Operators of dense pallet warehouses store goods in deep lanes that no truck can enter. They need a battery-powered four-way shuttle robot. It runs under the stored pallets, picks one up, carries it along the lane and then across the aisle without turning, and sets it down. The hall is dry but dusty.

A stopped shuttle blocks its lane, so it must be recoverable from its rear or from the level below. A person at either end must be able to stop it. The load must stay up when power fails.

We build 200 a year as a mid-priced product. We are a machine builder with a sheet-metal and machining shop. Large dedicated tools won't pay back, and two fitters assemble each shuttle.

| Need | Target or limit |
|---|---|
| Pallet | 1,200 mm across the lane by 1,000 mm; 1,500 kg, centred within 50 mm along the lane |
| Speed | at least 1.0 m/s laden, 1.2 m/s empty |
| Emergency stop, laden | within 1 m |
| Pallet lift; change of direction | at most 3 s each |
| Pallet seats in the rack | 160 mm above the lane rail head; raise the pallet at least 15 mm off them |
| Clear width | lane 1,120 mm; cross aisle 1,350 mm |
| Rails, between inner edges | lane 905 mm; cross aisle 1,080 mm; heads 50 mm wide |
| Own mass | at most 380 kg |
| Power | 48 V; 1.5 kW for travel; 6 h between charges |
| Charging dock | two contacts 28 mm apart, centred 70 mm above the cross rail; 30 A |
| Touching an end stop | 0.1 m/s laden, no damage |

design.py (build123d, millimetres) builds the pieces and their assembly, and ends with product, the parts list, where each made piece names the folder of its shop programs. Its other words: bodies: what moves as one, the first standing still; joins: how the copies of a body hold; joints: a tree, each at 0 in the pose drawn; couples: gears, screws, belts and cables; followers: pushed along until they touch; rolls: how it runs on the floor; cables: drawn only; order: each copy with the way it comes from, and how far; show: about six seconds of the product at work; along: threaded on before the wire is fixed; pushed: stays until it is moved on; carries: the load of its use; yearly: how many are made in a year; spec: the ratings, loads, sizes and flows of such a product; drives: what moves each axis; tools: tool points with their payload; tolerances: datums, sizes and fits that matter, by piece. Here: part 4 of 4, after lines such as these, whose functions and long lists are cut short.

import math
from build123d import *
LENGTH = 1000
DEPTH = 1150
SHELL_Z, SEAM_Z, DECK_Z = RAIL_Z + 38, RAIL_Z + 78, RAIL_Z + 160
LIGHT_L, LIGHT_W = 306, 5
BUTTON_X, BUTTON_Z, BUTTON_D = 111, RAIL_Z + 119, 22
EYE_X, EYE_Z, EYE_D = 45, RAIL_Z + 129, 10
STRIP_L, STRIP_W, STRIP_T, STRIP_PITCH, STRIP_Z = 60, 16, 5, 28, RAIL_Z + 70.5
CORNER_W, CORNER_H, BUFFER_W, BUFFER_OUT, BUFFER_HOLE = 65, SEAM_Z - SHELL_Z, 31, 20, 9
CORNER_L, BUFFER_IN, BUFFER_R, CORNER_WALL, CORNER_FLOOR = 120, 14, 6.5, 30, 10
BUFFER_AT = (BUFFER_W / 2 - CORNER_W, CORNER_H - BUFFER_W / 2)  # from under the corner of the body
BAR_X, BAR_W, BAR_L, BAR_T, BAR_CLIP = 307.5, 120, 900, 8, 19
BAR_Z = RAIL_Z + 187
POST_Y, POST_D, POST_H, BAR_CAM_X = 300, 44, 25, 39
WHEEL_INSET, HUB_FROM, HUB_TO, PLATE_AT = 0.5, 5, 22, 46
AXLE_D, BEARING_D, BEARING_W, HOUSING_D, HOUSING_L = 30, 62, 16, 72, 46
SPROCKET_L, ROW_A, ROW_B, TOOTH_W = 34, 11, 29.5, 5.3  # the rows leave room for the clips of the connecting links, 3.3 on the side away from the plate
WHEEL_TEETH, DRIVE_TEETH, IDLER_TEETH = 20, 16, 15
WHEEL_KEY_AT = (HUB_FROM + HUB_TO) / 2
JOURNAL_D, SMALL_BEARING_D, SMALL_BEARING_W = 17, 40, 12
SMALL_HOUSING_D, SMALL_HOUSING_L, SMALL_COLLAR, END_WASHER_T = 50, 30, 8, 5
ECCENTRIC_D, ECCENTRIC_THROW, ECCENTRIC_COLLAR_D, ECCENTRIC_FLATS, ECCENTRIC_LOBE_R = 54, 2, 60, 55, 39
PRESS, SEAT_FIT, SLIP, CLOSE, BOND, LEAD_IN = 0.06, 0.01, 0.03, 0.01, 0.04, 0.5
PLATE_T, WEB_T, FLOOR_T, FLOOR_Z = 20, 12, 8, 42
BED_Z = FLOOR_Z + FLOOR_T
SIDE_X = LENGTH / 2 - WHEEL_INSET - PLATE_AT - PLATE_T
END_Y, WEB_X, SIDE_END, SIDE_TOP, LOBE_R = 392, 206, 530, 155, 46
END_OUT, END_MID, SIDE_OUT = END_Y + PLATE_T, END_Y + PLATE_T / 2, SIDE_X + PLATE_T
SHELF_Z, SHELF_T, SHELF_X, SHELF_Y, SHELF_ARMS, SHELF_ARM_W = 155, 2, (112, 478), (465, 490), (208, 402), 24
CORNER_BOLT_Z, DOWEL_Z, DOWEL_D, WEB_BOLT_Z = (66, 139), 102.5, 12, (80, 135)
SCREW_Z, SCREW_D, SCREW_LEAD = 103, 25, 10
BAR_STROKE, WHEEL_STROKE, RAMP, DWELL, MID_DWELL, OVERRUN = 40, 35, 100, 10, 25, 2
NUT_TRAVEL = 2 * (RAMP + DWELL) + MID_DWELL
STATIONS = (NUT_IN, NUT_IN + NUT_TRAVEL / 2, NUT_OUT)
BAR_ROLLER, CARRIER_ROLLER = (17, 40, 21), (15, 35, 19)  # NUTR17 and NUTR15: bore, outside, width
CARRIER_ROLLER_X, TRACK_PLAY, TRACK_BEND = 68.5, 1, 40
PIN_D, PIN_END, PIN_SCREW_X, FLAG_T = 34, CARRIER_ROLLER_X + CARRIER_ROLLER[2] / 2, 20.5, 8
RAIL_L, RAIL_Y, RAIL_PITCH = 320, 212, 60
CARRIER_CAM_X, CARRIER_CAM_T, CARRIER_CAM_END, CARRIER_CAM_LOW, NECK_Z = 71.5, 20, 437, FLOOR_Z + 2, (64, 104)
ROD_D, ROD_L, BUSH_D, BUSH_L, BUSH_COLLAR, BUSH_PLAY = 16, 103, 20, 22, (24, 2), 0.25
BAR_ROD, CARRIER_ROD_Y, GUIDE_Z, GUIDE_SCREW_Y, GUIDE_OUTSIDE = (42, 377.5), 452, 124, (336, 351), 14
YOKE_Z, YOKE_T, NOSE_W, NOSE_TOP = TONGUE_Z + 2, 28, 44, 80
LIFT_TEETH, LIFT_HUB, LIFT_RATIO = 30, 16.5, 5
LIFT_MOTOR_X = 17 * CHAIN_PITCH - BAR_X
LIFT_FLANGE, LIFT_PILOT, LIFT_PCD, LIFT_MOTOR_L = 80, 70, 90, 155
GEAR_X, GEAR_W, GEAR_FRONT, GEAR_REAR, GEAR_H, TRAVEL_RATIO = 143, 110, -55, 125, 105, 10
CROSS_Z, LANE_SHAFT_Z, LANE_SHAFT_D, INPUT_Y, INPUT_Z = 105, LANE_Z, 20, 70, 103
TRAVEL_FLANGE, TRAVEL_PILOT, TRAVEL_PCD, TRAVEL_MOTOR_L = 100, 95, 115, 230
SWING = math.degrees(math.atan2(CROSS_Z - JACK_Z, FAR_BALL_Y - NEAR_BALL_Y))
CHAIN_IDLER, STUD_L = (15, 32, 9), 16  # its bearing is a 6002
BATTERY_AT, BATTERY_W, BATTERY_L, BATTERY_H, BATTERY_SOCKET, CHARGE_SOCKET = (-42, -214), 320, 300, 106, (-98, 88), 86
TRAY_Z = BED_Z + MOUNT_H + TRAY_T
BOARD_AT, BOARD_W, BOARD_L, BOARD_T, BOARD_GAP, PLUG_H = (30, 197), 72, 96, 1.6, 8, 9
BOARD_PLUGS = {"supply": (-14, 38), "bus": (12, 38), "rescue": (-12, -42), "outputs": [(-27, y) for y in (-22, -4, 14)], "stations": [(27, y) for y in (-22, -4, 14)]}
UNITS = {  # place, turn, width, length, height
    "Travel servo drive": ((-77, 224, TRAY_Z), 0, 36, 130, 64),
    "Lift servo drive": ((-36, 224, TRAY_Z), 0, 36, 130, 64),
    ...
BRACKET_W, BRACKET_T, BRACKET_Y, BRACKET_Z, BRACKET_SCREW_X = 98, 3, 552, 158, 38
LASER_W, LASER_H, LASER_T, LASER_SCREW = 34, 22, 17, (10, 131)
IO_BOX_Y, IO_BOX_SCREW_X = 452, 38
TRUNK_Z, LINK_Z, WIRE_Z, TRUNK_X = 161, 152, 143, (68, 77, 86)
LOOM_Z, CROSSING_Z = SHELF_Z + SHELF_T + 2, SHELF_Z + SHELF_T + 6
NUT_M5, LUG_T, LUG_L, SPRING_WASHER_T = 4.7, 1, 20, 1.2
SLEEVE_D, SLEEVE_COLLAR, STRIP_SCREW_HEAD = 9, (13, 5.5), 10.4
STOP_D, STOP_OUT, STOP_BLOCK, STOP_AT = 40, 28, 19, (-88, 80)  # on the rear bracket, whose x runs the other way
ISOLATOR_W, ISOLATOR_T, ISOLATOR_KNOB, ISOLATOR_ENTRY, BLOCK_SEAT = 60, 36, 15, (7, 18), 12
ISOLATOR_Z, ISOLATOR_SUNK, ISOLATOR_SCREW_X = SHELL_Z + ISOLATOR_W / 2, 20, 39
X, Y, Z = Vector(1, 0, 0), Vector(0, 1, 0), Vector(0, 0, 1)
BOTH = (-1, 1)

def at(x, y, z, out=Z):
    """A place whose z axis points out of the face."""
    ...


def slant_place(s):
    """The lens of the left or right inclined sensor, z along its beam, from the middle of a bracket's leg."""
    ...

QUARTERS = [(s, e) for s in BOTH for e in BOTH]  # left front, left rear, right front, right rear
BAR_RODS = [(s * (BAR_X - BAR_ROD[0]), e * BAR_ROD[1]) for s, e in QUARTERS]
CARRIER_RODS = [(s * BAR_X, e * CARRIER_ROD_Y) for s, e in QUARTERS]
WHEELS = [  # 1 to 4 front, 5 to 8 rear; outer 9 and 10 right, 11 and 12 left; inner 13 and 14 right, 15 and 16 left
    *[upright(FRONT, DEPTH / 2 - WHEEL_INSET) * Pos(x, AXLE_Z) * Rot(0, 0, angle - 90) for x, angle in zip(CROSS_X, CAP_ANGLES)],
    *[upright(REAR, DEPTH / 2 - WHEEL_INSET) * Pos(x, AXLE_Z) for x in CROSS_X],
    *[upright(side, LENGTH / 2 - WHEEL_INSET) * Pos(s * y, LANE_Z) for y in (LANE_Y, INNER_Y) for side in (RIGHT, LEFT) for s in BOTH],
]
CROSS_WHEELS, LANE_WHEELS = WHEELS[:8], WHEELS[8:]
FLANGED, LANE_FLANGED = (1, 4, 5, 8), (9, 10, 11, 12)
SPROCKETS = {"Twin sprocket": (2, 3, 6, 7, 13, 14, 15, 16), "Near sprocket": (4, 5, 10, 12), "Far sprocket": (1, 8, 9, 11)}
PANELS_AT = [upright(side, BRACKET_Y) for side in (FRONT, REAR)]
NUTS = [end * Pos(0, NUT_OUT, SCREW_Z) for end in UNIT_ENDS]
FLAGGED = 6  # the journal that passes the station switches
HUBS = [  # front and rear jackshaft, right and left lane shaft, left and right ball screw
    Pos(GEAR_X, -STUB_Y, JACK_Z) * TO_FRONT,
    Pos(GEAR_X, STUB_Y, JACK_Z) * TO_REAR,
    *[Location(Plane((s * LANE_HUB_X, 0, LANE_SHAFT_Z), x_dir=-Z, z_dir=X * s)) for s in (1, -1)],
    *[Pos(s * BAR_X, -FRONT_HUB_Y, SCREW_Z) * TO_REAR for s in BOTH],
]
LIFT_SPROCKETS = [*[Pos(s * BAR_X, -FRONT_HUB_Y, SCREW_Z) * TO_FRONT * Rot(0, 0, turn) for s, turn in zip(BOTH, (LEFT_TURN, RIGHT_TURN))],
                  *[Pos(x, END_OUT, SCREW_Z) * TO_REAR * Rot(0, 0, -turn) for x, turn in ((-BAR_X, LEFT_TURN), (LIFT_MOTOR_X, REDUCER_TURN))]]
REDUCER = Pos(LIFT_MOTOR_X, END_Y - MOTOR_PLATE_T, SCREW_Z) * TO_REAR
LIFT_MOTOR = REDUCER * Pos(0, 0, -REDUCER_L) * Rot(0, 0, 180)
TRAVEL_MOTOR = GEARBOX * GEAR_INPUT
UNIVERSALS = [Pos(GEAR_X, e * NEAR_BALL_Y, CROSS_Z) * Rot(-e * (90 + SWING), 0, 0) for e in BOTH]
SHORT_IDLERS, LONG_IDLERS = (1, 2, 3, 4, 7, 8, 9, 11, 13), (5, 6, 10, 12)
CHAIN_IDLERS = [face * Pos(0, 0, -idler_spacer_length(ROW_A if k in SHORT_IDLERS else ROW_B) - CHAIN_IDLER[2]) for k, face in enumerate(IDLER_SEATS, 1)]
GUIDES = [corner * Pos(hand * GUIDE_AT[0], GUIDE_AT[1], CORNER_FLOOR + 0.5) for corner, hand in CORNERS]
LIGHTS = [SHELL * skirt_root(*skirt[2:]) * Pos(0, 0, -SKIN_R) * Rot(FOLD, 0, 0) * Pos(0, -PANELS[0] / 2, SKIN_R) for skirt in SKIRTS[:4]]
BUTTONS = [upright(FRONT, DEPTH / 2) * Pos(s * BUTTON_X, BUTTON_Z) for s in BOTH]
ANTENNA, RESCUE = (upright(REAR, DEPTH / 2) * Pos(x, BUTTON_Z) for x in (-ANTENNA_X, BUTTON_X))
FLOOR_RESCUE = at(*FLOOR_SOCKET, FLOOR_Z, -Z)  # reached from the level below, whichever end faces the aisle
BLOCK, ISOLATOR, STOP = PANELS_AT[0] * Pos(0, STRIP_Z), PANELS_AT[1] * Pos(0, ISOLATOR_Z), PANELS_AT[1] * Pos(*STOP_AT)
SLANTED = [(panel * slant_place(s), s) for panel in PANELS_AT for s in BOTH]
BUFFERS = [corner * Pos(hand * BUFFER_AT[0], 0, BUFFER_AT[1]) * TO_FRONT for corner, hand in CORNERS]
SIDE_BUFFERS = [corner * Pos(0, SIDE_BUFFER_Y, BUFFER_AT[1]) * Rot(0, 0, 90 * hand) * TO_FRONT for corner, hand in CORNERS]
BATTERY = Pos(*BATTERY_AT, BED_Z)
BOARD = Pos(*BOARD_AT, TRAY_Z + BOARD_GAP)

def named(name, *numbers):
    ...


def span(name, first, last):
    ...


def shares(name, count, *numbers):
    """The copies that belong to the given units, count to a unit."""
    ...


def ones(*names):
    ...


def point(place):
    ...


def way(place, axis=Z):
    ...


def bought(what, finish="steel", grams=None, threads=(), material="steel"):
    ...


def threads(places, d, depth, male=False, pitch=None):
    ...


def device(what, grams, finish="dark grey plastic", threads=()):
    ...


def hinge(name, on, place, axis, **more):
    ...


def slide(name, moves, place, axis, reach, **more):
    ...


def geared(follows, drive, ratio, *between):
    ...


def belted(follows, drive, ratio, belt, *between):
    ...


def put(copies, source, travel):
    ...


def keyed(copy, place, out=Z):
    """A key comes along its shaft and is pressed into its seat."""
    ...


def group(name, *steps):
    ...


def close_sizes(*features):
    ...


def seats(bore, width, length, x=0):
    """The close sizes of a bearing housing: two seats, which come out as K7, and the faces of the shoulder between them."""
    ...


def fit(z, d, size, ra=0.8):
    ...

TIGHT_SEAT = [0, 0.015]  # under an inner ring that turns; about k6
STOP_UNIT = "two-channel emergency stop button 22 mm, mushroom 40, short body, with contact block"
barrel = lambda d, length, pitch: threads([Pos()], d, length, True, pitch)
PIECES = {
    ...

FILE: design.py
    "Battery": bought("lithium iron phosphate battery 48 V 40 Ah, with management board, 125 A fuse, charge socket with 40 A fuse, thermistor and two handles", "#2b4fa3 paint", 20000),
    "Travel servo drive": device("servo drive 48 V, 40 A, 80 A peak, CANopen, safe torque off", 650, "aluminium"),
    "Lift servo drive": device("servo drive 48 V, 20 A, 50 A peak, CANopen, safe torque off, 30 A input fuse", 600, "aluminium"),
    "Main contactor": device("DC contactor 48 V 100 A with precharge, 24 V coil", 350, "black plastic"), "Charge relay": device("DC relay 48 V 40 A, 24 V coil, with a wake-up diode behind a 5 A PTC", 120, "black plastic"),
    "Controller": device("PLC 24 V with CANopen and Ethernet", 400), "Converter": device("DC converter 48 V to 24 V 150 W, short-circuit-proof", 400, "aluminium"),
    "Safety relay": device("two-channel safety relay 24 V with delayed contacts", 180, "yellow plastic"),
    "Rescue relay": device("three-pole changeover relay 48 V 30 A, 24 V coil, with terminals for two sockets", 180, "black plastic"),
    "Fuse holder": device("fuse holder with minus bar and 58 V fuses of 100 and 5 A", 260, "black plastic"), "Isolator": device("lockable battery isolator switch 48 V 100 A, flange-mounted, with two M8 studs", 280, "red plastic"),
    "Code reader": device("downward code reader camera 24 V", 180, "#2b4fa3 plastic"), "Radio module": device("WLAN client 24 V", 200), "Remote receiver": device("remote-control receiver 24 V with two-channel stop output", 110),
    "Sensor box": device("CANopen input and output box 24 V, 16 ports", 220, "black plastic", threads([Pos(s * IO_BOX_SCREW_X, 0) for s in BOTH], 4, 9)),
    "Laser sensor": device("laser distance sensor 24 V", 50, threads=threads([at(s * LASER_SCREW[0], 0, 0, -Z) for s in BOTH], 4, 13)),
    "Inclined sensor": device("time-of-flight distance sensor 24 V, range 1.5 m", 15, "black plastic"),
    "Corner sensor": device("photoelectric obstacle sensor M8x1 24 V", 12, "black plastic", barrel(8, 16, 1)), "Pallet sensor": device("diffuse photoelectric sensor 24 V", 12, "black plastic"),
    "Photocell": device("photoelectric sensor M8x1 24 V", 12, "black plastic", barrel(8, 16, 1)),
    "Station switch": bought("inductive proximity switch M12x1 24 V, range 4 mm", grams=30, threads=barrel(12, WEB_T + 2, 1)),
    "LED strip": device("LED strip 24 V 3 W, self-adhesive", 8, "white plastic"),
    "Push button": bought("illuminated stainless push button 22 mm 24 V", "stainless steel", 35, barrel(BUTTON_D, 24, 1), "stainless steel"),
    "Front stop button": bought("illuminated stainless stop button 22 mm 24 V, latching, with two forced-opening contacts", "stainless steel", 40, barrel(BUTTON_D, 24, 1), "stainless steel"),
    "Emergency stop button": device(STOP_UNIT, 40, "red plastic", barrel(BUTTON_D, 8, 1)), "Stop contact block": device(STOP_UNIT, 25, "black plastic"),
    "Rescue socket": device("eight-pole panel socket 22 mm 48 V, three contacts of 20 A and five of 3 A, with cap", 35, "black plastic", barrel(BUTTON_D, 16, 1)),
    "Antenna": device("puck antenna 2.4 and 5 GHz", 25, "black plastic", barrel(BUTTON_D, 12, 1)),
    "Panel nut": bought("lock nut M22x1", "zinc steel", threads=threads([Pos(0, 0, 4)], BUTTON_D, 4, pitch=1)),
}

WHEEL_NAMES = [f"cross wheel {k}" for k in range(1, 9)] + [f"lane wheel {k}" for k in range(1, 9)]
NUT_NAMES = ("left front nut", "left rear nut", "right front nut", "right rear nut")
ENDS = ("front", "rear")
PLATE_OF = {k: name for name, numbers in (("Front carrier-1", range(1, 5)), ("Rear carrier-1", range(5, 9)), ("Side member-1", (9, 10, 13, 14)), ("Side member-2", (11, 12, 15, 16))) for k in numbers}
HUB_PLATES = ("Front carrier-1", "Rear carrier-1", "Side member-1", "Side member-2", "Front member-1", "Front member-1")
HUB_HOUSINGS = span("Eccentric housing", 1, 2) + span("Shaft housing", 1, 4)
HUB_SHAFTS = ("Jackshaft-1", "Jackshaft-2", "Short lane shaft-1", "Long lane shaft-1", "Left ball screw-1", "Right ball screw-1")


def sprocket(k):
    return next(f"{name}-{numbers.index(k) + 1}" for name, numbers in SPROCKETS.items() if k in numbers)


def axle_of(k):
    return [f"Axle-{k}", f"Sprocket key-{k}", sprocket(k)]


def cap_of(k):
    lane = k - len(CROSS_WHEELS)
    return named("Lane cap", lane) + shares("Lane cap screw", 2, lane) if lane > 0 else named("Wheel cap", k) + shares("Cap screw", 2, k)


def stud_of(k):
    """Stud, inner ring, spacer, washer and screw of a chain idler."""
    length, copy = ("Short", SHORT_IDLERS.index(k) + 1) if k in SHORT_IDLERS else ("Long", LONG_IDLERS.index(k) + 1)
    return [f"Idler stud-{k}", f"Idler bearing inner ring-{k}", f"{length} idler spacer-{copy}", f"Stud washer-{k}", f"{length} stud screw-{copy}"]


def journal_end(k):
    return ones("Station flag", "Flag screw") if k == FLAGGED else shaft_end(k + 9 - (k > FLAGGED))


def flange_of(k):
    flanges = dict(zip(FLANGED + LANE_FLANGED, span("Wheel flange", 1, 4) + span("Lane flange", 1, 4)))
    return [flanges[k], *shares("Flange screw", 4, list(flanges).index(k) + 1)] if k in flanges else []


def hub_rings(ring, k):
    return shares(f"Shaft bearing {ring} ring", 2, k) if k < 5 else shares(f"Thrust bearing {ring} ring", 2, k - 4)


def shaft_end(*numbers):
    return named("Shaft washer", *numbers) + named("Shaft screw", *numbers)


def lift_sprocket(*numbers):
    return named("Lift sprocket", *numbers) + named("Lift key", *numbers) + shaft_end(*[k + 4 for k in numbers])


def driven_hub(k):
    return [HUB_SHAFTS[k - 1], f"Shaft spacer-{k}", *hub_rings("inner", k)] + (named("Drive sprocket", k) + named("Drive key", k) + shaft_end(k) if k < 5 else [])


BODIES = {
    "frame": ["Floor plate-1"],
    "carriers": ones("Front carrier", "Rear carrier") + span("Carrier cam plate", 1, 4) + span("Carrier yoke", 1, 4) + span("Yoke screw", 1, 16) + span("Carrier screw", 1, 16) + span("Guide bush", 5, 8)
    + span("Wheel housing", 1, 8) + span("Wheel bearing outer ring", 1, 16) + span("Eccentric housing", 1, 2) + span("Eccentric screw", 1, 2) + span("Shaft bearing outer ring", 1, 4)
    + span("Long chain", 1, 2) + span("Short chain", 1, 2) + span("Tandem chain", 1, 4) + stud_of(1) + stud_of(2) + span("Chain shoe", 1, 4) + span("Shoe sleeve", 1, 4) + span("Shoe shim", 1, 4) + span("Shoe screw", 1, 4),
    **{f"{side} bar": [copy for name, count in (("Lifting bar", 1), ("Bar cam plate", 2), ("Bar post", 2), ("Bar yoke", 2), ("Bar guide", 2), ("Guide bush", 2), ("Bar screw", 4), ("Post screw", 2), ("Bar yoke screw", 8), ("Bar guide screw", 4))
                       for copy in shares(name, count, k)] for k, side in ((1, "left"), (2, "right"))},
    **{nut: [copy for name, count in (("Nut block", 1), ("Ball nut", 1), ("Nut screw", 4), ("Rail carriage", 1), ("Carriage screw", 4), ("Roller pin", 1), ("Pin screw", 1), ("Bar roller", 2), ("Roller spacer", 2), ("Carrier roller", 2))
             for copy in shares(name, count, k)] + journal_end(2 * k - 1) + journal_end(2 * k) for k, nut in enumerate(NUT_NAMES, 1)},
    **{wheel: [f"{name}-{k}" for name in ("Wheel core", "Tyre", "Wheel spacer", "Wheel key", "Wheel washer", "Axle screw")]
       + axle_of(k) + cap_of(k) + shares("Wheel bearing inner ring", 2, k) + flange_of(k) for k, wheel in enumerate(WHEEL_NAMES, 1)},
    "cross travel": ["Cross output-1"],
    "lane travel": ["Lane output-1"] + span("Gearbox key", 1, 2) + driven_hub(3) + driven_hub(4),
    "travel rotor": ones("Travel motor rotor", "Gearbox input"),
    **{f"{end} universal": [f"Universal shaft-{k}"] for k, end in enumerate(ENDS, 1)},
    **{f"{end} jackshaft": driven_hub(k) for k, end in enumerate(ENDS, 1)},
    "left screw": driven_hub(5) + lift_sprocket(1, 3) + ["Shaft bearing inner ring-9"],
    "right screw": driven_hub(6) + lift_sprocket(2) + shaft_end(9) + ["Shaft bearing inner ring-10"],
    "reducer": ["Reducer output-1"] + lift_sprocket(4),
    "lift rotor": ones("Lift motor rotor", "Reducer input"),
    **{f"chain idler {k}": [f"Idler sprocket-{k}"] for k in range(1, len(CHAIN_IDLERS) + 1)},
    **{f"guide roller {k}": [f"Guide roller-{k}"] for k in range(1, 5)},
}

JOINS = [
    *[[f"Wheel housing-{k}", plate, "glue"] for k, plate in PLATE_OF.items()],  # the fixed housings: high-strength retaining compound
    *[[ring, f"Wheel housing-{k}", "press"] for k in PLATE_OF for ring in shares("Wheel bearing outer ring", 2, k)],
    *[[f"Tyre-{k}", f"Wheel core-{k}", "overmould"] for k in PLATE_OF],
    *[[housing, plate, "glue"] for housing, plate in zip(HUB_HOUSINGS[2:], HUB_PLATES[2:])],
    *[[ring, housing, "press"] for k, housing in enumerate(HUB_HOUSINGS, 1) for ring in hub_rings("outer", k)],
    *[[f"Guide bush-{k}", holder, "press"] for k, holder in enumerate(span("Bar guide", 1, 4) + span("Carrier yoke", 1, 4), 1)],
    *[[f"Shoe sleeve-{k}", f"Chain shoe-{k}", "press"] for k in range(1, 5)],
    ["Stop contact block-1", "Emergency stop button-1", "snap"],
    *[[f"Corner buffer-{k}", corner, "glue"] for k, corner in enumerate(2 * (span("Right corner piece", 1, 2) + span("Left corner piece", 1, 2)), 1)],
    *[[f"Cable grommet-{k}", f"{end} member-1", "glue"] for k, end in enumerate(("Front", "Rear", "Rear"), 1)],
    *[[f"Frame dowel-{k}", f"{end} member-1", "press"] for k, end in enumerate(("Front", "Rear", "Rear", "Front"), 1)],
    *[[light, other, "glue"] for k, light in enumerate(span("End light diffuser", 1, 2) + span("Side light diffuser", 1, 2), 1) for other in ("Shell-1", f"LED strip-{k}")],
]

JOINTS = [
    hinge("cross travel", "frame", Pos(GEAR_X, 0, CROSS_Z), Y),
    hinge("lane travel", "frame", Pos(GEAR_X, 0, LANE_SHAFT_Z), -X),
    slide("lift", NUT_NAMES[1], NUTS[1], Y, [-NUT_TRAVEL, 0]),
    # The cam tracks set these three; their ranges take in the 1 mm by which a track is wider than its roller
    slide("wheel change", "carriers", Pos(*CARRIER_RODS[1], YOKE_Z), Z, [-0.5, WHEEL_STROKE], holds_by=["Carrier cam plate-2", "Carrier roller-4"]),
    *[slide(f"{side} pallet lift", f"{side} bar", Pos(*BAR_RODS[k - 1], GUIDE_Z), Z, [-BAR_STROKE, 0.5], holds_by=[f"Bar cam plate-{k}", f"Bar roller-{2 * k}"]) for k, side in ((2, "left"), (4, "right"))],
    *[slide(NUT_NAMES[k], NUT_NAMES[k], NUTS[k], Y * QUARTERS[k][1], [-NUT_TRAVEL, 0]) for k in (0, 2, 3)],
    *[hinge(f"{side} screw", "frame", Pos(s * BAR_X, 0, SCREW_Z), Y) for s, side in zip(BOTH, ("left", "right"))],
    hinge("reducer", "frame", REDUCER, Y), hinge("lift rotor", "frame", LIFT_MOTOR, Y), hinge("travel rotor", "frame", TRAVEL_MOTOR, X),
    *[{**hinge(f"{end} universal", "frame", shaft, Vector(way(shaft)) * e), "type": "ball", "range": {"tilt": [-2, 2], "lean": [-7, 7], "turn": [-36000, 36000]}} for end, shaft, e in zip(ENDS, UNIVERSALS, BOTH)],
    *[hinge(f"{end} jackshaft", "carriers", hub, Y) for end, hub in zip(ENDS, HUBS)],
    *[hinge(name, "carriers" if k < 8 else "frame", wheel * Pos(0, 0, -PLATE_AT), Y if k < 8 else -X) for k, (name, wheel) in enumerate(zip(WHEEL_NAMES, WHEELS))],
    *[hinge(f"chain idler {k}", "carriers" if k < 3 else "frame", idler, -X if way(idler)[0] else Y) for k, idler in enumerate(CHAIN_IDLERS, 1)],
    *[hinge(f"guide roller {k}", "frame", guide, Z) for k, guide in enumerate(GUIDES, 1)],
]

COUPLES = [
    geared("left screw", "lift", -360 / SCREW_LEAD, "Left ball screw-1", "Ball nut-2"),
    belted("right screw", "left screw", 1, "Link chain-1", "Lift sprocket-2", "Lift sprocket-1"),
    belted("reducer", "left screw", 1, "Motor chain-1", "Lift sprocket-4", "Lift sprocket-3"),
    *[belted(f"chain idler {k}", "left screw", s * LIFT_TEETH / IDLER_TEETH, "Link chain-1", f"Idler sprocket-{k}", "Lift sprocket-1") for k, s in ((7, 1), (8, -1), (9, 1))],
    geared("lift rotor", "reducer", LIFT_RATIO, "Reducer input-1", "Reducer output-1"),
    *[geared(NUT_NAMES[k], f"{side.lower()} screw", -SCREW_LEAD / 360, f"Ball nut-{k + 1}", f"{side} ball screw-1") for k, side in ((0, "Left"), (2, "Right"), (3, "Right"))],
    geared("travel rotor", "cross travel", TRAVEL_RATIO, "Gearbox input-1", "Cross output-1"),
    geared("lane travel", "cross travel", 1, "Lane output-1", "Cross output-1"),
    *[couple for k, (end, e) in enumerate(zip(ENDS, BOTH), 1) for couple in (
        geared(f"{end} universal.turn", "cross travel", 1, f"Universal shaft-{k}", "Cross output-1"),
        geared(f"{end} universal.lean", "wheel change", -e * 2 * SWING / WHEEL_STROKE, f"Universal shaft-{k}", f"Jackshaft-{k}"),
        geared(f"{end} jackshaft", f"{end} universal.turn", 1, f"Jackshaft-{k}", f"Universal shaft-{k}"))],
    *[belted(WHEEL_NAMES[k - 1], f"{ENDS[hub - 1]} jackshaft", DRIVE_TEETH / WHEEL_TEETH, f"{chain} chain-{hub}", sprocket(k), f"Drive sprocket-{hub}") for k, hub, chain in ((2, 1, "Long"), (3, 1, "Short"), (7, 2, "Long"), (6, 2, "Short"))],
    *[belted(WHEEL_NAMES[k - 1], WHEEL_NAMES[inner - 1], 1, f"Tandem chain-{i}", sprocket(k), sprocket(inner)) for i, (k, inner) in enumerate(((1, 2), (4, 3), (8, 7), (5, 6)), 1)],
    *[belted(WHEEL_NAMES[k - 1], "lane travel", DRIVE_TEETH / WHEEL_TEETH, f"Lane chain-{k - 12}", sprocket(k), f"Drive sprocket-{(k - 7) // 2}") for k in range(13, 17)],
    *[couple for i, inner in enumerate(range(13, 17), 1) for couple in (
        belted(WHEEL_NAMES[inner - 5], WHEEL_NAMES[inner - 1], 1, f"Lane tandem chain-{i}", sprocket(inner - 4), sprocket(inner)),
        belted(f"chain idler {i + 9}", WHEEL_NAMES[inner - 1], -WHEEL_TEETH / IDLER_TEETH, f"Lane tandem chain-{i}", f"Idler sprocket-{i + 9}", sprocket(inner)))],
    *[belted(f"chain idler {k}", f"{end} jackshaft", -DRIVE_TEETH / IDLER_TEETH, f"Long chain-{k}", f"Idler sprocket-{k}", f"Drive sprocket-{k}") for k, end in enumerate(ENDS, 1)],
    *[belted(f"chain idler {k}", "lane travel", DRIVE_TEETH / IDLER_TEETH, f"Lane chain-{chain}", f"Idler sprocket-{k}", f"Drive sprocket-{hub}") for k, chain, hub in ((3, 1, 3), (4, 3, 4), (5, 2, 3), (6, 4, 4))],
]


def lift_unit(k):
    """One ball screw with its nuts, rails, beds, rollers and cam plates, built on the bench."""
    front, rear = 2 * k - 1, 2 * k
    journals = ((X, (4 * k - 3, 4 * k)), (-X, (4 * k - 2, 4 * k - 1)))
    return [
        *[group(f"nut block {q}", put(f"Nut block-{q}", Z, 10), put(f"Roller pin-{q}", X, 120), put(f"Pin screw-{q}", Z, 30)) for q in (front, rear)],
        group(f"bed {k}", put(f"Bridge-{k}", Z, 10), put(named("Rail bed", front, rear), -Z, 40), put(shares("Wing screw", 2, front, rear), -Z, 40)),
        group(
            f"lift unit {k}",
            put([HUB_SHAFTS[k + 3], *named("Ball nut", front, rear)], Z, 10),
            *[step for q, e in ((front, -1), (rear, 1)) for step in (
                put(f"@nut block {q}", Y * e, 170), put(shares("Nut screw", 4, q), Y * -e, 30),
                put([f"Profile rail-{q}", f"Rail carriage-{q}"], -Z, 40), put(shares("Carriage screw", 4, q), -Z, 40))],
            *[put(named(name, *numbers), side, 90) for side, numbers in journals for name in ("Bar roller", "Roller spacer", "Carrier roller")],
            *[put([journal_end(number)[part] for number in numbers], side, 30) for side, numbers in journals for part in (0, 1)],
            put(f"Bar cam plate-{front}", -X, 80), put(f"Bar cam plate-{rear}", X, 80),
            put(named("Bar yoke", front, rear), Z, 60), put(shares("Bar yoke screw", 4, front), -X, 60), put(shares("Bar yoke screw", 4, rear), X, 60),
            put(f"Carrier cam plate-{front}", -X, 40), put(f"Carrier cam plate-{rear}", X, 40),
            put(f"@bed {k}", -Z, 60), put(shares("Rail screw", 12, k), -Z, 30)),
    ]

def bearing_steps(housings, inner, outer, spacers, out):
    """Housings go in from the collar's side, then a bearing from each end with the spacer between."""
    return [put(housings, out, 60), put(inner[::2] + outer[::2], -out, 40), put(spacers, out, 60), put(inner[1::2] + outer[1::2], out, 40)]


def hub_steps(numbers, out):
    rings = [[ring for k in numbers for ring in hub_rings(kind, k)] for kind in ("inner", "outer")]
    return bearing_steps([HUB_HOUSINGS[k - 1] for k in numbers], *rings, named("Shaft spacer", *numbers), out)


def axle_groups(numbers, out):
    return [group(f"axle {k}", put(f"Axle-{k}", Z, 10), put(f"Sprocket key-{k}", way(WHEELS[k - 1], X), 20), put(sprocket(k), out, 120)) for k in numbers]


def axle_steps(numbers, out):
    rings = [shares(f"Wheel bearing {kind} ring", 2, *numbers) for kind in ("inner", "outer")]
    return [*bearing_steps(named("Wheel housing", *numbers), *rings, named("Wheel spacer", *numbers), out), *[put(f"@axle {k}", -out, 120) for k in numbers]]


def wheel_steps(numbers, out):
    steps = []
    for k in numbers:
        ring = [put(flange_of(k)[0], -out, 20), put(flange_of(k)[1:], -out, 40)] if flange_of(k) else []
        steps += [keyed(f"Wheel key-{k}", WHEELS[k - 1]), group(f"wheel {k}", put(f"Wheel core-{k}", Z, 10), {"put": [f"Tyre-{k}"], "in_place": "poured"}, *ring), put(f"@wheel {k}", out, 80)]
    return steps + [put(named(name, *numbers), out, 40) for name in ("Wheel washer", "Axle screw")] + [put(copies, out, 30) for k in numbers for copies in (cap_of(k)[:1], cap_of(k)[1:])]


def idler_groups(numbers, out):
    return [group(f"idler {k}", put(stud_of(k)[0], Z, 10), put([stud_of(k)[1], f"Idler sprocket-{k}"], out, 30), put(stud_of(k)[2], out, 30)) for k in numbers]


def idler_steps(numbers, out):
    return [step for k in numbers for step in (put(f"@idler {k}", -out, 20), put(stud_of(k)[3], out, 20), put(stud_of(k)[4], out, 70))]


def end_steps(numbers, out):
    return [put(named("Shaft washer", *numbers), out, 30), put(named("Shaft screw", *numbers), out, 40)]


def side_steps(k, out, corners):
    axles, idlers, hub = (7 + 2 * k, 8 + 2 * k, 11 + 2 * k, 12 + 2 * k), (k + 2, k + 4, 8 + 2 * k, 9 + 2 * k), k + 2
    return [
        *axle_groups(axles, out), *idler_groups(idlers, out),
        group(f"lane shaft {k}", put(HUB_SHAFTS[hub - 1], Z, 10), put([f"Gearbox key-{k}", f"Drive key-{hub}"], -Z, 20), put(f"Drive sprocket-{hub}", out, 80)),
        group(f"side {k}", put(f"Side member-{k}", Z, 10), *hub_steps([hub], out), *axle_steps(axles, out), put(f"@lane shaft {k}", -out, 60), *end_steps([hub], out),
              *idler_steps(idlers, out), {"put": shares("Lane chain", 2, k) + shares("Lane tandem chain", 2, k), "in_place": "wound"},
              put(f"Laser sensor-{hub}", out, 30), put(shares("Side laser screw", 2, k), -out, 50),
              put([f"{'Right' if c < 3 else 'Left'} corner piece-{(c - 1) % 2 + 1}" for c in corners], out, 30), put(shares("Corner screw", 4, k), -out, 50),
              *[put([f"Guide roller stud-{c}", f"Guide roller-{c}"], Z, 120) for c in corners],
              *[put(f"{name}-{c}", way(BUFFERS[c - 1]), 50) for name in ("Corner sensor", "Corner buffer") for c in corners],
              *[put(f"Corner buffer-{c + 4}", way(SIDE_BUFFERS[c - 1]), 50) for c in corners]),
        put(f"@side {k}", out, 700), put(shares("Frame screw", 4, k), out, 80), put(shares("Bridge screw", 2, 6 - 2 * k), -Z, 40),
        put(shares("Frame dowel", 2, k), out, 80),  # their holes are reamed only now, through side and end member together
    ]


def carrier_steps(k, out):
    axles, yokes = range(4 * k - 3, 4 * k + 1), (k, k + 2)
    return [
        *[step for q in yokes for step in (group(f"yoke {q}", put(f"Carrier yoke-{q}", Z, 10), put(f"Guide bush-{q + 4}", -Z, 40)), put(f"@yoke {q}", out, 120))],
        put(shares("Yoke screw", 4, *yokes), out, 160), put(named("Guide rod", k + 4, k + 6), Z, 140), put(named("Carrier rod screw", k, k + 2), -Z, 30),
        *[put(named(name, *yokes), Z, 100) for name in ("Shoe shim", "Chain shoe", "Shoe sleeve", "Shoe screw")], keyed(f"Drive key-{k}", HUBS[k - 1]), put(f"Drive sprocket-{k}", out, 120),
        *axle_groups(axles, out), *idler_groups([k], out),
        group(f"carrier {k}", put(HUB_PLATES[k - 1], Z, 10), *hub_steps([k], out), put(f"Eccentric screw-{k}", Z, 20), *axle_steps(axles, out), *idler_steps([k], out)),
        put(f"@carrier {k}", out, 140), put(shares("Carrier screw", 8, k), out, 80), *end_steps([k], out),
        {"put": [f"Long chain-{k}", f"Short chain-{k}", *shares("Tandem chain", 2, k)], "in_place": "wound"},
        put(shares("Bracket cheek", 2, k), Z, 130), put(shares("Cheek screw", 4, k), -out, 50),
    ]


def bracket_steps(k, out, *panel):
    sensors = [step for q in (2 * k - 1, 2 * k) for side in [way(SLANTED[q - 1][0], X * SLANTED[q - 1][1])] for step in (put(f"Inclined sensor-{q}", side, 20), put(shares("Inclined sensor screw", 2, q), side, 30))]
    return [
        group(f"holder {k}", put(f"Sensor holder-{k}", Z, 10), *sensors),
        group(f"bracket {k}", put(f"{ENDS[k - 1].title()} bracket-1", Z, 10), *panel, put(f"@holder {k}", -out, 40), put([f"Laser sensor-{k}", *shares("Photocell", 2, k)], out, 40),
              put(shares("End laser screw", 2, k), -out, 40), put(f"Sensor box-{k}", -Z, 80), put(shares("Sensor box screw", 2, k), Z, 30)),
        put(f"@bracket {k}", Z, 180), put(shares("Leg screw", 4, k), out, 50), put(shares("Bracket screw", 2, k), Z, 70),
    ]


def guide_screws(*numbers):
    """Driven through the slots in the webs, once the guides stand on their rods."""
    return [put(shares("Bar guide screw", 2, q), X * -QUARTERS[q - 1][0], 80) for q in numbers]


ORDER = [
    put("Floor plate-1", Z, 10), put(span("Web", 1, 2), Z, 170), put(span("Floor screw", 9, 16), -Z, 30),
    *lift_unit(1), put("@lift unit 1", -X, 300), *lift_unit(2), put("@lift unit 2", X, 300), put(shares("Bridge screw", 2, 1, 3), -Z, 40),
    put(span("Guide rod", 1, 4), Z, 130), put(span("Rod screw", 1, 4), -Z, 30),
    *[step for q in range(1, 5) for step in (group(f"bar guide {q}", put(f"Bar guide-{q}", Z, 10), put(f"Guide bush-{q}", -Z, 40)), put(f"@bar guide {q}", Z, 80))], *guide_screws(2, 4),
    group("travel drive", put(ones("Gearbox case", "Gearbox input", "Cross output", "Lane output") + span("Universal shaft", 1, 2) + span("Jackshaft", 1, 2), Z, 10),
          put(ones("Travel motor stator", "Travel motor rotor"), -X, 60), put(span("Travel motor screw", 1, 4), -X, 30)),
    put("@travel drive", Z, 170), put(span("Gearbox screw", 1, 4), -Z, 30),
    *idler_groups((7, 8, 9), Y), group("front end", put("Front member-1", Z, 10), *hub_steps([5, 6], Y), *idler_steps((7, 8, 9), Y)),
    put("@front end", -Y, 170), put(span("Web screw", 1, 4), -Y, 140),
    group("lift drive", put(ones("Reducer case", "Reducer output", "Reducer input"), Z, 10), put("Motor plate-1", Y, 60), put(span("Reducer screw", 1, 4), Y, 70),
          put(ones("Lift motor stator", "Lift motor rotor"), -Y, 60), put(span("Lift motor screw", 1, 4), -Y, 30)),
    group("rear end", put("Rear member-1", Z, 10), put("@lift drive", -Y, 60), put(span("Motor plate washer", 1, 4), -Y, 20), put(span("Motor plate screw", 1, 4), -Y, 40)),
    put("@rear end", Y, 420), put(span("Web screw", 5, 8), Y, 140), put(span("Floor screw", 1, 8) + span("Bed screw", 1, 8), -Z, 40),
    put(span("Rod stay", 1, 4), Z, 50), put(span("Stay screw", 1, 8), Z, 50), *guide_screws(1, 3),
    put(named("Shaft bearing inner ring", 9, 10) + named("Shaft bearing outer ring", 9, 10), Y, 150),
    *[keyed(f"Lift key-{k}", place) for k, place in enumerate(LIFT_SPROCKETS, 1)],
    put(named("Lift sprocket", 1, 2), -Y, 140), *end_steps([5, 6], -Y), put(named("Lift sprocket", 3, 4), Y, 140), *end_steps([7, 8, 9], Y),
    {"put": ones("Motor chain"), "in_place": "wound"},  # each lift chain is laid round the cam plates' necks and closed by its connecting link
    *side_steps(1, X, (1, 4)), *side_steps(2, -X, (2, 3)),
    *carrier_steps(1, -Y), *carrier_steps(2, Y), {"put": ones("Link chain"), "in_place": "wound"},
    *wheel_steps((1, 2, 3, 4), -Y), *wheel_steps((5, 6, 7, 8), Y), *wheel_steps((9, 10, 13, 14), X), *wheel_steps((11, 12, 15, 16), -X),
    put(span("Pallet sensor", 1, 4), Z, 70), put(span("Pallet sensor screw", 1, 4), Z, 70),
    {"put": span("Station switch", 1, 3), "path": [[-16, 0, 0], [0, 0, 120]]},
    put("Rescue socket-2", -Z, 50), put("Panel nut-6", Z, 130), put(span("Rubber mount", 1, 4), Z, 170),
    group("electrics", put("Electrics tray-1", Z, 10), put([f"{name}-1" for name, unit in UNITS.items() if unit[0][2] == TRAY_Z] + span("Board stand-off", 1, 4), Z, 30),
          put(span("Unit screw", 1, 12), Z, 90), put("Interface board-1", Z, 80), put(span("Board screw", 1, 4), Z, 80)),
    put("@electrics", Z, 170), put(span("Tray screw", 1, 4), Z, 160),
    put([f"{name}-1" for name, unit in UNITS.items() if unit[0][2] == BED_Z], Z, 170), put(span("Unit screw", 13, 24), Z, 170),
    *bracket_steps(1, -Y, group("charging block", put("Charging block-1", Z, 10), put(span("Charging strip", 1, 2), -Y, 20), put(span("Strip screw", 1, 2), -Y, 40), put(span("Contact sleeve", 1, 2), Y, 40)),
                   put("@charging block", -Y, 30), put(span("Block screw", 1, 2), -Y, 30), *[put(span(name, 1, 2), Y, 20) for name in ("Block nut", "Cable lug", "Terminal washer", "Terminal nut")]),
    *bracket_steps(2, Y, put(ones("Isolator", "Emergency stop button"), Y, 40), put(span("Block screw", 3, 4), Y, 60), put(span("Block nut", 3, 4) + ["Panel nut-5"], -Y, 30), put("Stop contact block-1", -Y, 30)),
    put(span("Cable grommet", 1, 3) + span("Cable shelf", 1, 4), Z, 60), put(span("Shelf screw", 1, 8), Z, 30),
    put(span("Belly guard", 1, 4) + span("Chain guard", 1, 4), -Z, 60), put(span("Guard screw", 1, 24), -Z, 50),
    put(span("Bar post", 1, 4), Z, 60), put(span("Lifting bar", 1, 2), Z, 20), put(span("Bar screw", 1, 8) + span("Post screw", 1, 4), Z, 60),
    put("Battery-1", Z, 170), put(span("Battery screw", 1, 4), Z, 170),  # the shell lifts off over the bars for a change of battery
    put(span("Shell stand-off", 1, 2), X, 40), put(span("Shell stand-off", 3, 4), -X, 40),
    group("shell", put("Shell-1", Z, 10),
          *[{"put": [copy], "path": [list(Vector(way(light)) * -20), [0, 0, -130]]} for k, light in enumerate(LIGHTS, 1) for copy in ((span("End light diffuser", 1, 2) + span("Side light diffuser", 1, 2))[k - 1], f"LED strip-{k}")],
          put(ones("Push button", "Front stop button"), -Y, 40), {"put": span("Panel nut", 1, 2), "path": [[0, 30, 0], [0, 0, -110]]},
          put(ones("Rescue socket", "Antenna"), Y, 50), {"put": span("Panel nut", 3, 4), "path": [[0, -45, 0], [0, 0, -110]]}),
    put("@shell", Z, 180), put(span("Shell screw", 1, 2), X, 30), put(span("Shell screw", 3, 4), -X, 30),
]


def cable(d, *corners, finish="black rubber"):
    """A cable on the frame through its corners, each bent to a little over three diameters."""
    points = [Vector(c) for c in corners]
    runs = [(b - a).normalized() for a, b in zip(points, points[1:])]
    through = [(points[0], runs[0])]
    for corner, before, after in zip(points[1:], runs, runs[1:]):
        setback = 3.2 * d * math.tan(math.radians(before.get_angle(after) / 2))
        through += [(corner - before * setback, before), (corner + after * setback, after)]
    through.append((points[-1], runs[-1]))
    return {"d": d, "finish": finish, "through": [["frame", [round(v, 2) for v in p], [round(v, 4) for v in run]] for p, run in through]}


def rise(spot, level):
    return [spot, (spot[0], spot[1], level)]


def link(d, level, start, *rest, **more):
    """Up from one terminal, along under the deck through some (x, y), and down to another."""
    return cable(d, *rise(start, level), *[(*p, level) for p in rest[:-1]], *rise(rest[-1], level)[::-1], **more)


def terminal(name, x, y):
    return point(Pos(*UNITS[name][0]) * Pos(x, y, UNITS[name][4]))


def board_plug(spot):
    return point(BOARD * Pos(*spot, BOARD_T + PLUG_H))


def motor_plug(motor, flange, length, side, along=0):
    return point(motor * Pos(11 * side, 0.3 * flange + 4, 18 + along - length))


def round_battery(x, lane, y):
    """From x at the front member, along the battery's front and right side as far as y."""
    front, side = -367.5 - 5.5 * lane, 128 + 7 * lane
    return [(x, front, TRUNK_Z), (side, front, TRUNK_Z), (side, y, TRUNK_Z)]


def to_rear_wall(x, place, top, depth):
    """Through the rear member at x, over the carrier and down into a device in the shell."""
    return [(x, SHELF_Y[1] + 20, TRUNK_Z), *rise(point(place * Pos(0, top, -depth)), TRUNK_Z)[::-1]]


def along_left(lane, y):
    """Along the left web from y, and over to a hole of the rear member's left grommet."""
    x = -160 - 9 * lane
    return [(x, y, TRUNK_Z), (x, 286 + 6 * lane, TRUNK_Z), (-TRUNK_X[lane], 364 + 4 * lane, TRUNK_Z)]


def to_isolator(lane, s, y):
    """Through the rear member, down beside the bracket and into the isolator's side."""
    return [*along_left(lane, y), *to_panel(-TRUNK_X[lane], BRACKET_Y + ISOLATOR_ENTRY[0], ISOLATOR_Z + s * ISOLATOR_ENTRY[1], -ISOLATOR_W / 2)]


def to_panel(x, y, z, end_x):
    """Over a carrier, down beside the bracket and in to a device."""
    return [(x, y, TRUNK_Z), (x, y, z), (end_x, y, z)]


def to_box(s, e, port, x, y):
    """From the lane at y, down to one of the six ports in an end of a sensor box."""
    side, height = e * (IO_BOX_Y - 6 + 12 * (port % 2)), 148 - 7 * (port // 2)
    return [(s * x, e * y, LOOM_Z), (s * 104, e * y, LOOM_Z), (s * 72, side, height), (s * 46, side, height)]


def sensor_cables(e):
    """All that one sensor box serves: its end of the shuttle and one side."""
    side, box_top = -e, BRACKET_Z - BRACKET_T
    end_light, side_light = LIGHTS[(1 + e) // 2], LIGHTS[2 + (1 + e) // 2]
    lead = lambda light, beyond: point(light * Pos(-LIGHT_L / 2 - beyond, 0, -3.5 - beyond / 4))
    laser_x, corner_x, panel = SIDE_OUT + LASER_T / 2, LENGTH / 2 + BUFFER_AT[0], PANELS_AT[(1 + e) // 2]
    over_arm = lambda spot, x: cable(3, *rise(point(spot), TRUNK_Z), (x, e * 485, TRUNK_Z), (x, e * (IO_BOX_Y + 6), box_top))
    return [
        over_arm(panel * Pos(0, LASER_SCREW[1] + LASER_H - 5, 3), 0),
        *[over_arm(panel * slant_place(s) * Pos(0, 19, -12), -e * s * 16) for s in BOTH],
        *[cable(3, *rise((s * EYE_X, e * (BRACKET_Y - 12), EYE_Z + 4), box_top - 5), (s * 42, e * (IO_BOX_Y + 13), box_top - 5)) for s in BOTH],
        *[cable(3, (s * corner_x, e * (DEPTH / 2 - CORNER_WALL), SHELL_Z + BUFFER_AT[1]), *rise((s * corner_x, e * (SIDE_END + 5), SHELL_Z + BUFFER_AT[1]), LOOM_Z), *to_box(s, e, 5, corner_x, 485)) for s in BOTH],
        *[cable(3, (s * BAR_X + e * 17, e * (CARRIER_ROD_Y + 10), LOOM_Z), *to_box(s, e, 0, BAR_X + s * e * 17 - 10, 469)) for s in BOTH],
        cable(4, (side * laser_x, e * LASER_W / 2, EYE_Z), (side * laser_x, e * 60, EYE_Z), (side * laser_x, e * 130, LOOM_Z), *to_box(side, e, 1, laser_x, 474)),
        cable(2, lead(side_light, 0), lead(side_light, 20), (side * 472, e * 230, LOOM_Z), *to_box(side, e, 3, 472, 479)),
        cable(2, lead(end_light, 0), lead(end_light, 20), (e * 200, e * 550, CROSSING_Z), (e * 200, e * 479, CROSSING_Z), *to_box(e, e, 3, 170, 479)),
    ]


TRAVEL_DRIVE, LIFT_DRIVE = "Travel servo drive", "Lift servo drive"
SOCKET_AT = [point(BATTERY * Pos(BATTERY_SOCKET[0] + x, BATTERY_L / 2 - 12, BATTERY_SOCKET[1] + z)) for x, z in ((-20, 0), (32, 0), (6, 8))]  # plus, minus, management board
CHARGE_AT = [point(BATTERY * Pos(CHARGE_SOCKET + x, BATTERY_L / 2 - 12, BATTERY_SOCKET[1])) for x in (4, -4)]  # plus, minus
PLUS, MINUS, PHASE, CHARGE_Y, RESCUE_Z = "red rubber", "black rubber", "orange rubber", SLEEVE_COLLAR[1] + 3 - BRACKET_Y, 140
MM2_16, MM2_10, MM2_6, MM2_4 = 7, 6.5, 5, 4.5  # single cores, outside
CABLES = [
    cable(MM2_16, SOCKET_AT[0], (SOCKET_AT[0][0], -50, SOCKET_AT[0][2]), *to_isolator(1, -1, 0), finish=PLUS),
    cable(MM2_16, *rise(terminal("Fuse holder", -30, -14), TRUNK_Z), *to_isolator(0, 1, 30), finish=PLUS),
    link(MM2_16, TRUNK_Z, terminal("Fuse holder", -12, -12), terminal("Main contactor", 14, 12), finish=PLUS),
    link(MM2_16, LINK_Z + 1, terminal("Main contactor", -14, -10), terminal(TRAVEL_DRIVE, -9, 54), finish=PLUS),
    link(MM2_16, LINK_Z + 1, terminal("Main contactor", 4, -10), terminal(LIFT_DRIVE, -10, 52), finish=PLUS),
    cable(MM2_16, SOCKET_AT[1], (SOCKET_AT[1][0], -21, SOCKET_AT[1][2]), *rise(terminal("Fuse holder", -30, 13), SOCKET_AT[1][2])[::-1]),
    link(MM2_16, TRUNK_Z, terminal("Fuse holder", -21, 13), (-51, 200), terminal(TRAVEL_DRIVE, 2, 26)),
    link(MM2_16, LINK_Z + 1, terminal(TRAVEL_DRIVE, 2, 40), terminal(LIFT_DRIVE, 8, 40)),
    *[link(MM2_10, TRUNK_Z, terminal(TRAVEL_DRIVE, 8.5 * k, -58), motor_plug(TRAVEL_MOTOR, TRAVEL_FLANGE, TRAVEL_MOTOR_L, 1, 8.5 * k), finish=PHASE) for k in (-1, 0, 1)],
    link(5, TRUNK_Z, terminal(TRAVEL_DRIVE, -12, 12), (-152, 190), (-152, 84), motor_plug(TRAVEL_MOTOR, TRAVEL_FLANGE, TRAVEL_MOTOR_L, -1), finish="green rubber"),
    *[link(MM2_4, LINK_Z + 1, terminal(LIFT_DRIVE, -9, 7 * k - 16), (-84, 192 + 7 * k), terminal("Rescue relay", 16, 7 * k + 12), finish=PHASE) for k in (-1, 0, 1)],
    *[link(MM2_4, LINK_Z - 5, terminal("Rescue relay", -14, 7 * k + 18), motor_plug(LIFT_MOTOR, LIFT_FLANGE, LIFT_MOTOR_L, -1, 7 * k), finish=PHASE) for k in (-1, 0, 1)],
    cable(7, *rise(terminal("Rescue relay", -1, -10), TRUNK_Z), *along_left(2, 0)[1:], *to_rear_wall(-TRUNK_X[2], RESCUE, BUTTON_D / 2, 25), finish=PHASE),
    link(7, RESCUE_Z, point(FLOOR_RESCUE * Pos(0, 0, -30)), (182, -320), (182, -59.5), (70, -59.5), (70, 10), (-150, 10), terminal("Rescue relay", -8, -22), finish=PHASE),
    link(4, RESCUE_Z - 1, board_plug(BOARD_PLUGS["rescue"]), (18, 126), (-169, 126), terminal("Rescue relay", 8, -2)),
    link(5, LINK_Z, terminal(LIFT_DRIVE, -9, -3), (-154, 212), motor_plug(LIFT_MOTOR, LIFT_FLANGE, LIFT_MOTOR_L, 1), finish="green rubber"),
    *[cable(MM2_6, *to_panel(TRUNK_X[lane], CHARGE_Y, STRIP_Z + s * STRIP_PITCH / 2, LUG_L)[::-1], *round_battery(TRUNK_X[lane], lane + 1, end[1]), *rise(end, TRUNK_Z)[::-1], finish=colour)
      for lane, s, end, colour in ((0, 1, terminal("Charge relay", 5, -5), PLUS), (1, -1, terminal("Charge relay", 5, 3), MINUS))],
    *[cable(MM2_6, *rise(terminal("Charge relay", x, -5), socket[2]), socket, finish=colour) for x, socket, colour in zip((-6, -14), CHARGE_AT, (PLUS, MINUS))],
    cable(5, *rise(terminal("Fuse holder", 0, 13), TRUNK_Z), (-30, 104, TRUNK_Z), (-24, 132, LINK_Z + 2), *rise(terminal("Converter", 0, -36), LINK_Z + 2)[::-1]),
    link(4, LINK_Z + 6, terminal("Safety relay", -5, -22), board_plug(BOARD_PLUGS["supply"]), finish="yellow rubber"),
    link(4, WIRE_Z, terminal("Converter", -8, 38), terminal("Controller", 28, -36)),
    link(4, WIRE_Z + 2, terminal("Converter", 9, 38), terminal("Safety relay", 5, -32)),
    link(4, WIRE_Z - 8, terminal("Controller", 12, -36), board_plug(BOARD_PLUGS["bus"])),
    link(4, WIRE_Z, terminal("Controller", -30, -36), terminal(LIFT_DRIVE, 9, 24)),
    link(4, WIRE_Z, terminal(LIFT_DRIVE, 0, 10), terminal(TRAVEL_DRIVE, 10, 10)),
    cable(4, SOCKET_AT[2], (SOCKET_AT[2][0], -2, SOCKET_AT[2][2]), (0, -2, SOCKET_AT[2][2]), (0, 36, TRUNK_Z), *rise(terminal("Controller", -30, -10), TRUNK_Z)[::-1]),
    link(5, TRUNK_Z, terminal("Safety relay", 4, 32), (TRUNK_X[1], END_Y - 12), point(STOP * Pos(-STOP_AT[0] - TRUNK_X[1], 15, -14)), finish="yellow rubber"),
    cable(4, *rise(point(BUTTONS[1] * Pos(0, BUTTON_D / 2, -20)), TRUNK_Z), (TRUNK_X[2], -510, TRUNK_Z), *round_battery(TRUNK_X[2], 3, 0), (116, 100, TRUNK_Z), (116, 126, TRUNK_Z), (116, 142, LINK_Z + 5),
          (116, 300, LINK_Z + 5), *rise(terminal("Safety relay", 5, 12), LINK_Z + 5)[::-1], finish="yellow rubber"),
    link(4, WIRE_Z + 2, terminal("Remote receiver", -8, 14), terminal("Safety relay", 5, -12), finish="yellow rubber"),
    link(4, WIRE_Z, terminal("Safety relay", -4, 20), (60, 368), (-66, 368), terminal("Main contactor", -10, 8), finish="yellow rubber"),
    link(4, WIRE_Z, terminal("Safety relay", -4, -10), (-28, 301), terminal(LIFT_DRIVE, 9, 46), finish="yellow rubber"),
    link(4, WIRE_Z, terminal(LIFT_DRIVE, 0, 2), terminal(TRAVEL_DRIVE, 10, 2), finish="yellow rubber"),
    link(4, WIRE_Z, terminal("Safety relay", -4, 4), terminal("Controller", 26, -2)),
    link(4, WIRE_Z + 4, board_plug(BOARD_PLUGS["outputs"][0]), (3, 126), (-150, 126), (-150, INPUT_Y), (-122, INPUT_Y, 133)),
    link(4, WIRE_Z, board_plug(BOARD_PLUGS["outputs"][1]), (-10, 150), (LIFT_MOTOR_X + 23, 150, 111)),
    cable(3, *rise(board_plug(BOARD_PLUGS["outputs"][2]), WIRE_Z - 8), (26, 190, WIRE_Z - 8), (26, 160, TRUNK_Z), (26, 6, TRUNK_Z), *rise(terminal("Charge relay", -4, 10), TRUNK_Z)[::-1]),
    *[cable(4, (WEB_X - 22, -y, SCREW_Z), (170 - 5 * k, -y, SCREW_Z), (170 - 5 * k, -y, TRUNK_Z), (170 - 5 * k, 140 - 6 * k, TRUNK_Z), *rise(board_plug(plug), TRUNK_Z)[::-1])
      for k, (y, plug) in enumerate(zip(STATIONS, BOARD_PLUGS["stations"][::-1]))],
    link(5, WIRE_Z - 7, terminal("Controller", 28, 36), (120, 353), terminal("Radio module", 0, -10)),
    cable(3, *rise(terminal("Radio module", 0, 34), TRUNK_Z), (TRUNK_X[2], END_Y - 10, TRUNK_Z), *to_rear_wall(TRUNK_X[2], ANTENNA, BUTTON_D / 2, 20)),
    link(4, LINK_Z, terminal("Controller", 28, -24), (184, 293), terminal("Remote receiver", 0, 0)),
    cable(5, *rise(terminal("Controller", -12, -36), TRUNK_Z), (18, -8, TRUNK_Z), (18, -8, 120), (-150, -8, 120), *rise(terminal("Code reader", 0, -8), 120)[::-1]),
    *[cable(6, *rise(terminal("Controller", -20, 36 * e), TRUNK_Z), *detour, (10, e * 425, TRUNK_Z), (10, e * IO_BOX_Y, BRACKET_Z - BRACKET_T))
      for e, detour in ((-1, [(10, -42, TRUNK_Z), *round_battery(10, 0, -42)[::-1]]), (1, []))],
    cable(4, *rise(point(BUTTONS[0] * Pos(0, BUTTON_D / 2, -20)), CROSSING_Z), (-BUTTON_X, -444, CROSSING_Z), (-92, -444, 134), (-46, -444, 134)),
    *sensor_cables(-1), *sensor_cables(1),
]

product = {
    "name": "Four-way pallet shuttle robot",
    "yearly": 200,
    "pieces": PIECES,
    "bodies": BODIES,
    "joins": JOINS,
    "joints": JOINTS,
    "couples": COUPLES,
    "followers": [
        {"joint": "wheel change", "between": ["Carrier cam plate-2", *named("Carrier roller", 4, 1)], "pushed": True},
        {"joint": "left pallet lift", "between": ["Bar cam plate-2", *named("Bar roller", 4, 1)], "pushed": True},
        {"joint": "right pallet lift", "between": ["Bar cam plate-4", *named("Bar roller", 8, 5)], "pushed": True},
    ],
    # In the rack it runs on the tyres, eight along X or eight along Y; on a flat floor only the four guide flanges touch, along X
    "rolls": {"along": [1, 0, 0], "wheels": [[WHEEL_NAMES[k - 1], flange_of(k)[0]] for k in FLANGED], "driven_by": WHEEL_NAMES[0]},
    "drives": [  # one motor turns both wheel sets, the other works bars and carriers in turn
        # 4.8 N m x 10 x 0.95 at the gearbox; the chains make that 57 N m and 1.45 m/s at the wheels of either set
        {"joint": "cross travel", "by": ones("Travel motor stator", "Travel motor rotor"), "rated": 45, "peak": 90, "speed": 1800, "brake": True},
        # 2.4 N m x 5 x 0.8 on a lead of 10, all four nuts together; the ramps make that 15 kN at the bars
        {"joint": "lift", "by": ones("Lift motor stator", "Lift motor rotor"), "rated": 6030, "peak": 12060, "speed": 100, "brake": True},
    ],
    "tools": [{"on": f"Lifting bar-{k}", "at": [s * BAR_X, 0, BAR_Z + BAR_T], "payload_kg": 750} for k, s in enumerate(BOTH, 1)],
    "carries": [{"on": span("Lifting bar", 1, 2), "newtons": 14715}],
    # 48 V: battery 40 Ah with its 125 A fuse > isolator in the rear face > 100 A fuse > main contactor > travel drive (40 A, 80 A peak) and lift drive (20 A, 50 A peak, own fuse), all 16 mm2; minus through the fuse holder's bar.
    # 48 V, 30 A charge, 6 mm2: strips > charge relay > charge socket of the battery with its 40 A fuse. It lies on the battery's side of the isolator, so a shuttle that is locked off is dead on the charger too.
    # The plus strip is dead until the board closes the relay; a diode past the contact trickles into a flat battery until the converter starts.
    # 24 V, 6 A: 5 A fuse > converter > controller and safety relay; from the controller on to the sensor boxes, radio, receiver and code reader.
    # Each motor: three orange cores (travel 10 mm2; lift 4 mm2, through the resting contacts of the rescue relay) and a green encoder cable from its own drive; its brake (24 V, at most 1 A) from an output of the interface board.
    # Mushroom at the rear, stop button at the front and the remote control's stop > safety relay, two channels each. Stop category 1: the drives brake at once;
    # after 1.2 s the contactor, their torque and the 24 V of the interface board drop, and with it both brakes and the charge relay.
    # Rescue sockets in the rear face and in the floor > rescue relay > lift motor and interface board; three cores of 1.5 mm2 and five of 0.25. A hand-held box with its own battery and inverter
    # switches the lift motor over to itself and runs it to any station (20 A laden); it opens the lift brake only while it drives. It also opens the travel brake, so that the shuttle can be towed by an eye in its floor.
    # Station switches > inputs of the interface board. They watch the right screw, at the far end of both lift chains: an edge that doesn't agree with the motor's encoder stops the lift.
    # CAN: controller > drives, interface board, battery management and both sensor boxes.
    # Each sensor box: end laser, one side laser, two inclined sensors, two corner sensors, two pallet sensors, two light strips; the front one also the power button.
    # The inclined sensors look ahead at the stored pallets, one from 1.5 m to 0.4 and one from 0.5 m to 0.15.
    "cables": CABLES,
    "order": ORDER,
    "show": [
        {"move": {"cross travel": 540}, "seconds": 1.3},
        {"move": {"lift": -NUT_TRAVEL / 2}, "seconds": 1},
        {"move": {"lift": -NUT_TRAVEL}, "seconds": 1},
        {"move": {"lift": -NUT_TRAVEL / 2}, "seconds": 1},
        {"move": {"lift": 0}, "seconds": 1},
        {"move": {"cross travel": 0}, "seconds": 1.3},
    ],
    "tolerances": {
        "Axle": close_sizes(fit(-PLATE_AT, AXLE_D, TIGHT_SEAT), fit(-WHEEL_KEY_AT, AXLE_D - CLOSE, "js6")),
        "Wheel core": close_sizes(fit(-WHEEL_KEY_AT, AXLE_D, "H7", 1.6)),
        "Wheel housing": close_sizes(*seats(BEARING_D, BEARING_W, HOUSING_L), fit(BEARING_W / 2, HOUSING_D - BOND, "js7", 3.2)),
        "Shaft housing": close_sizes(*seats(SMALL_BEARING_D, SMALL_BEARING_W, SMALL_HOUSING_L), fit(SMALL_BEARING_W / 2, SMALL_HOUSING_D - BOND, "js7", 3.2)),
        "Eccentric housing": close_sizes(*seats(SMALL_BEARING_D, SMALL_BEARING_W, SMALL_HOUSING_L, ECCENTRIC_THROW), fit(SMALL_BEARING_W / 2, ECCENTRIC_D - SLIP, "js7", 1.6)),
        **{name: close_sizes({"at": [bore / 2 + 1.5, 0, length - 2 * width], "place": 0.02})
           for name, bore, width, length in (("Wheel spacer", AXLE_D, BEARING_W, HOUSING_L), ("Shaft spacer", JOURNAL_D, SMALL_BEARING_W, SMALL_HOUSING_L))},
        **{f"{length} lane shaft": close_sizes(fit(SPROCKET_L + 6, JOURNAL_D, TIGHT_SEAT)) for length in ("Long", "Short")},
        "Roller pin": close_sizes(fit(PIN_SCREW_X + 5, PIN_D - SLIP, "js7", 1.6), *[fit(s * x, roller[0] - CLOSE, "js6") for s in BOTH for x, roller in ((BAR_CAM_X, BAR_ROLLER), (CARRIER_ROLLER_X, CARRIER_ROLLER))]),
        "Idler stud": close_sizes(fit(CHAIN_IDLER[2] / 2, CHAIN_IDLER[0] - CLOSE, "js6")),
        "Guide bush": close_sizes(fit(-BUSH_L / 2, BUSH_D + PRESS, "js7", 1.6)),
        "Rail bed": close_sizes({"at": [0, RAIL_Y, BED_Z], "place": 0.05}),
        "Web": close_sizes(*[{"at": [s * END_Y, SCREW_Z, WEB_T / 2], "place": 0.1} for s in BOTH]),
        **{f"{end} member": close_sizes(*[{"at": [s * SIDE_X, DOWEL_Z + 18, PLATE_T / 2], "place": 0.1} for s in BOTH]) for end in ("Front", "Rear")},
        "Carrier cam plate": close_sizes(*[{"at": [s * CARRIER_CAM_END, sum(NECK_Z) / 2, CARRIER_CAM_T / 2], "place": 0.1} for s in BOTH]),
        "Carrier yoke": close_sizes({"at": [0, CARRIER_ROD_Y - CARRIER_CAM_END, BUSH_L], "d": BUSH_D, "size": "H7", "position": 0.1}),
        "together": [["Side member", "Front member"], ["Side member", "Rear member"]],
    },
    "spec": {"grams": 300000, "size": [LENGTH + 2 * BUFFER_OUT, DEPTH + 2 * BUFFER_OUT, BAR_Z + BAR_T], "volts": 48, "watts": 1500, "run_hours": 6},
}
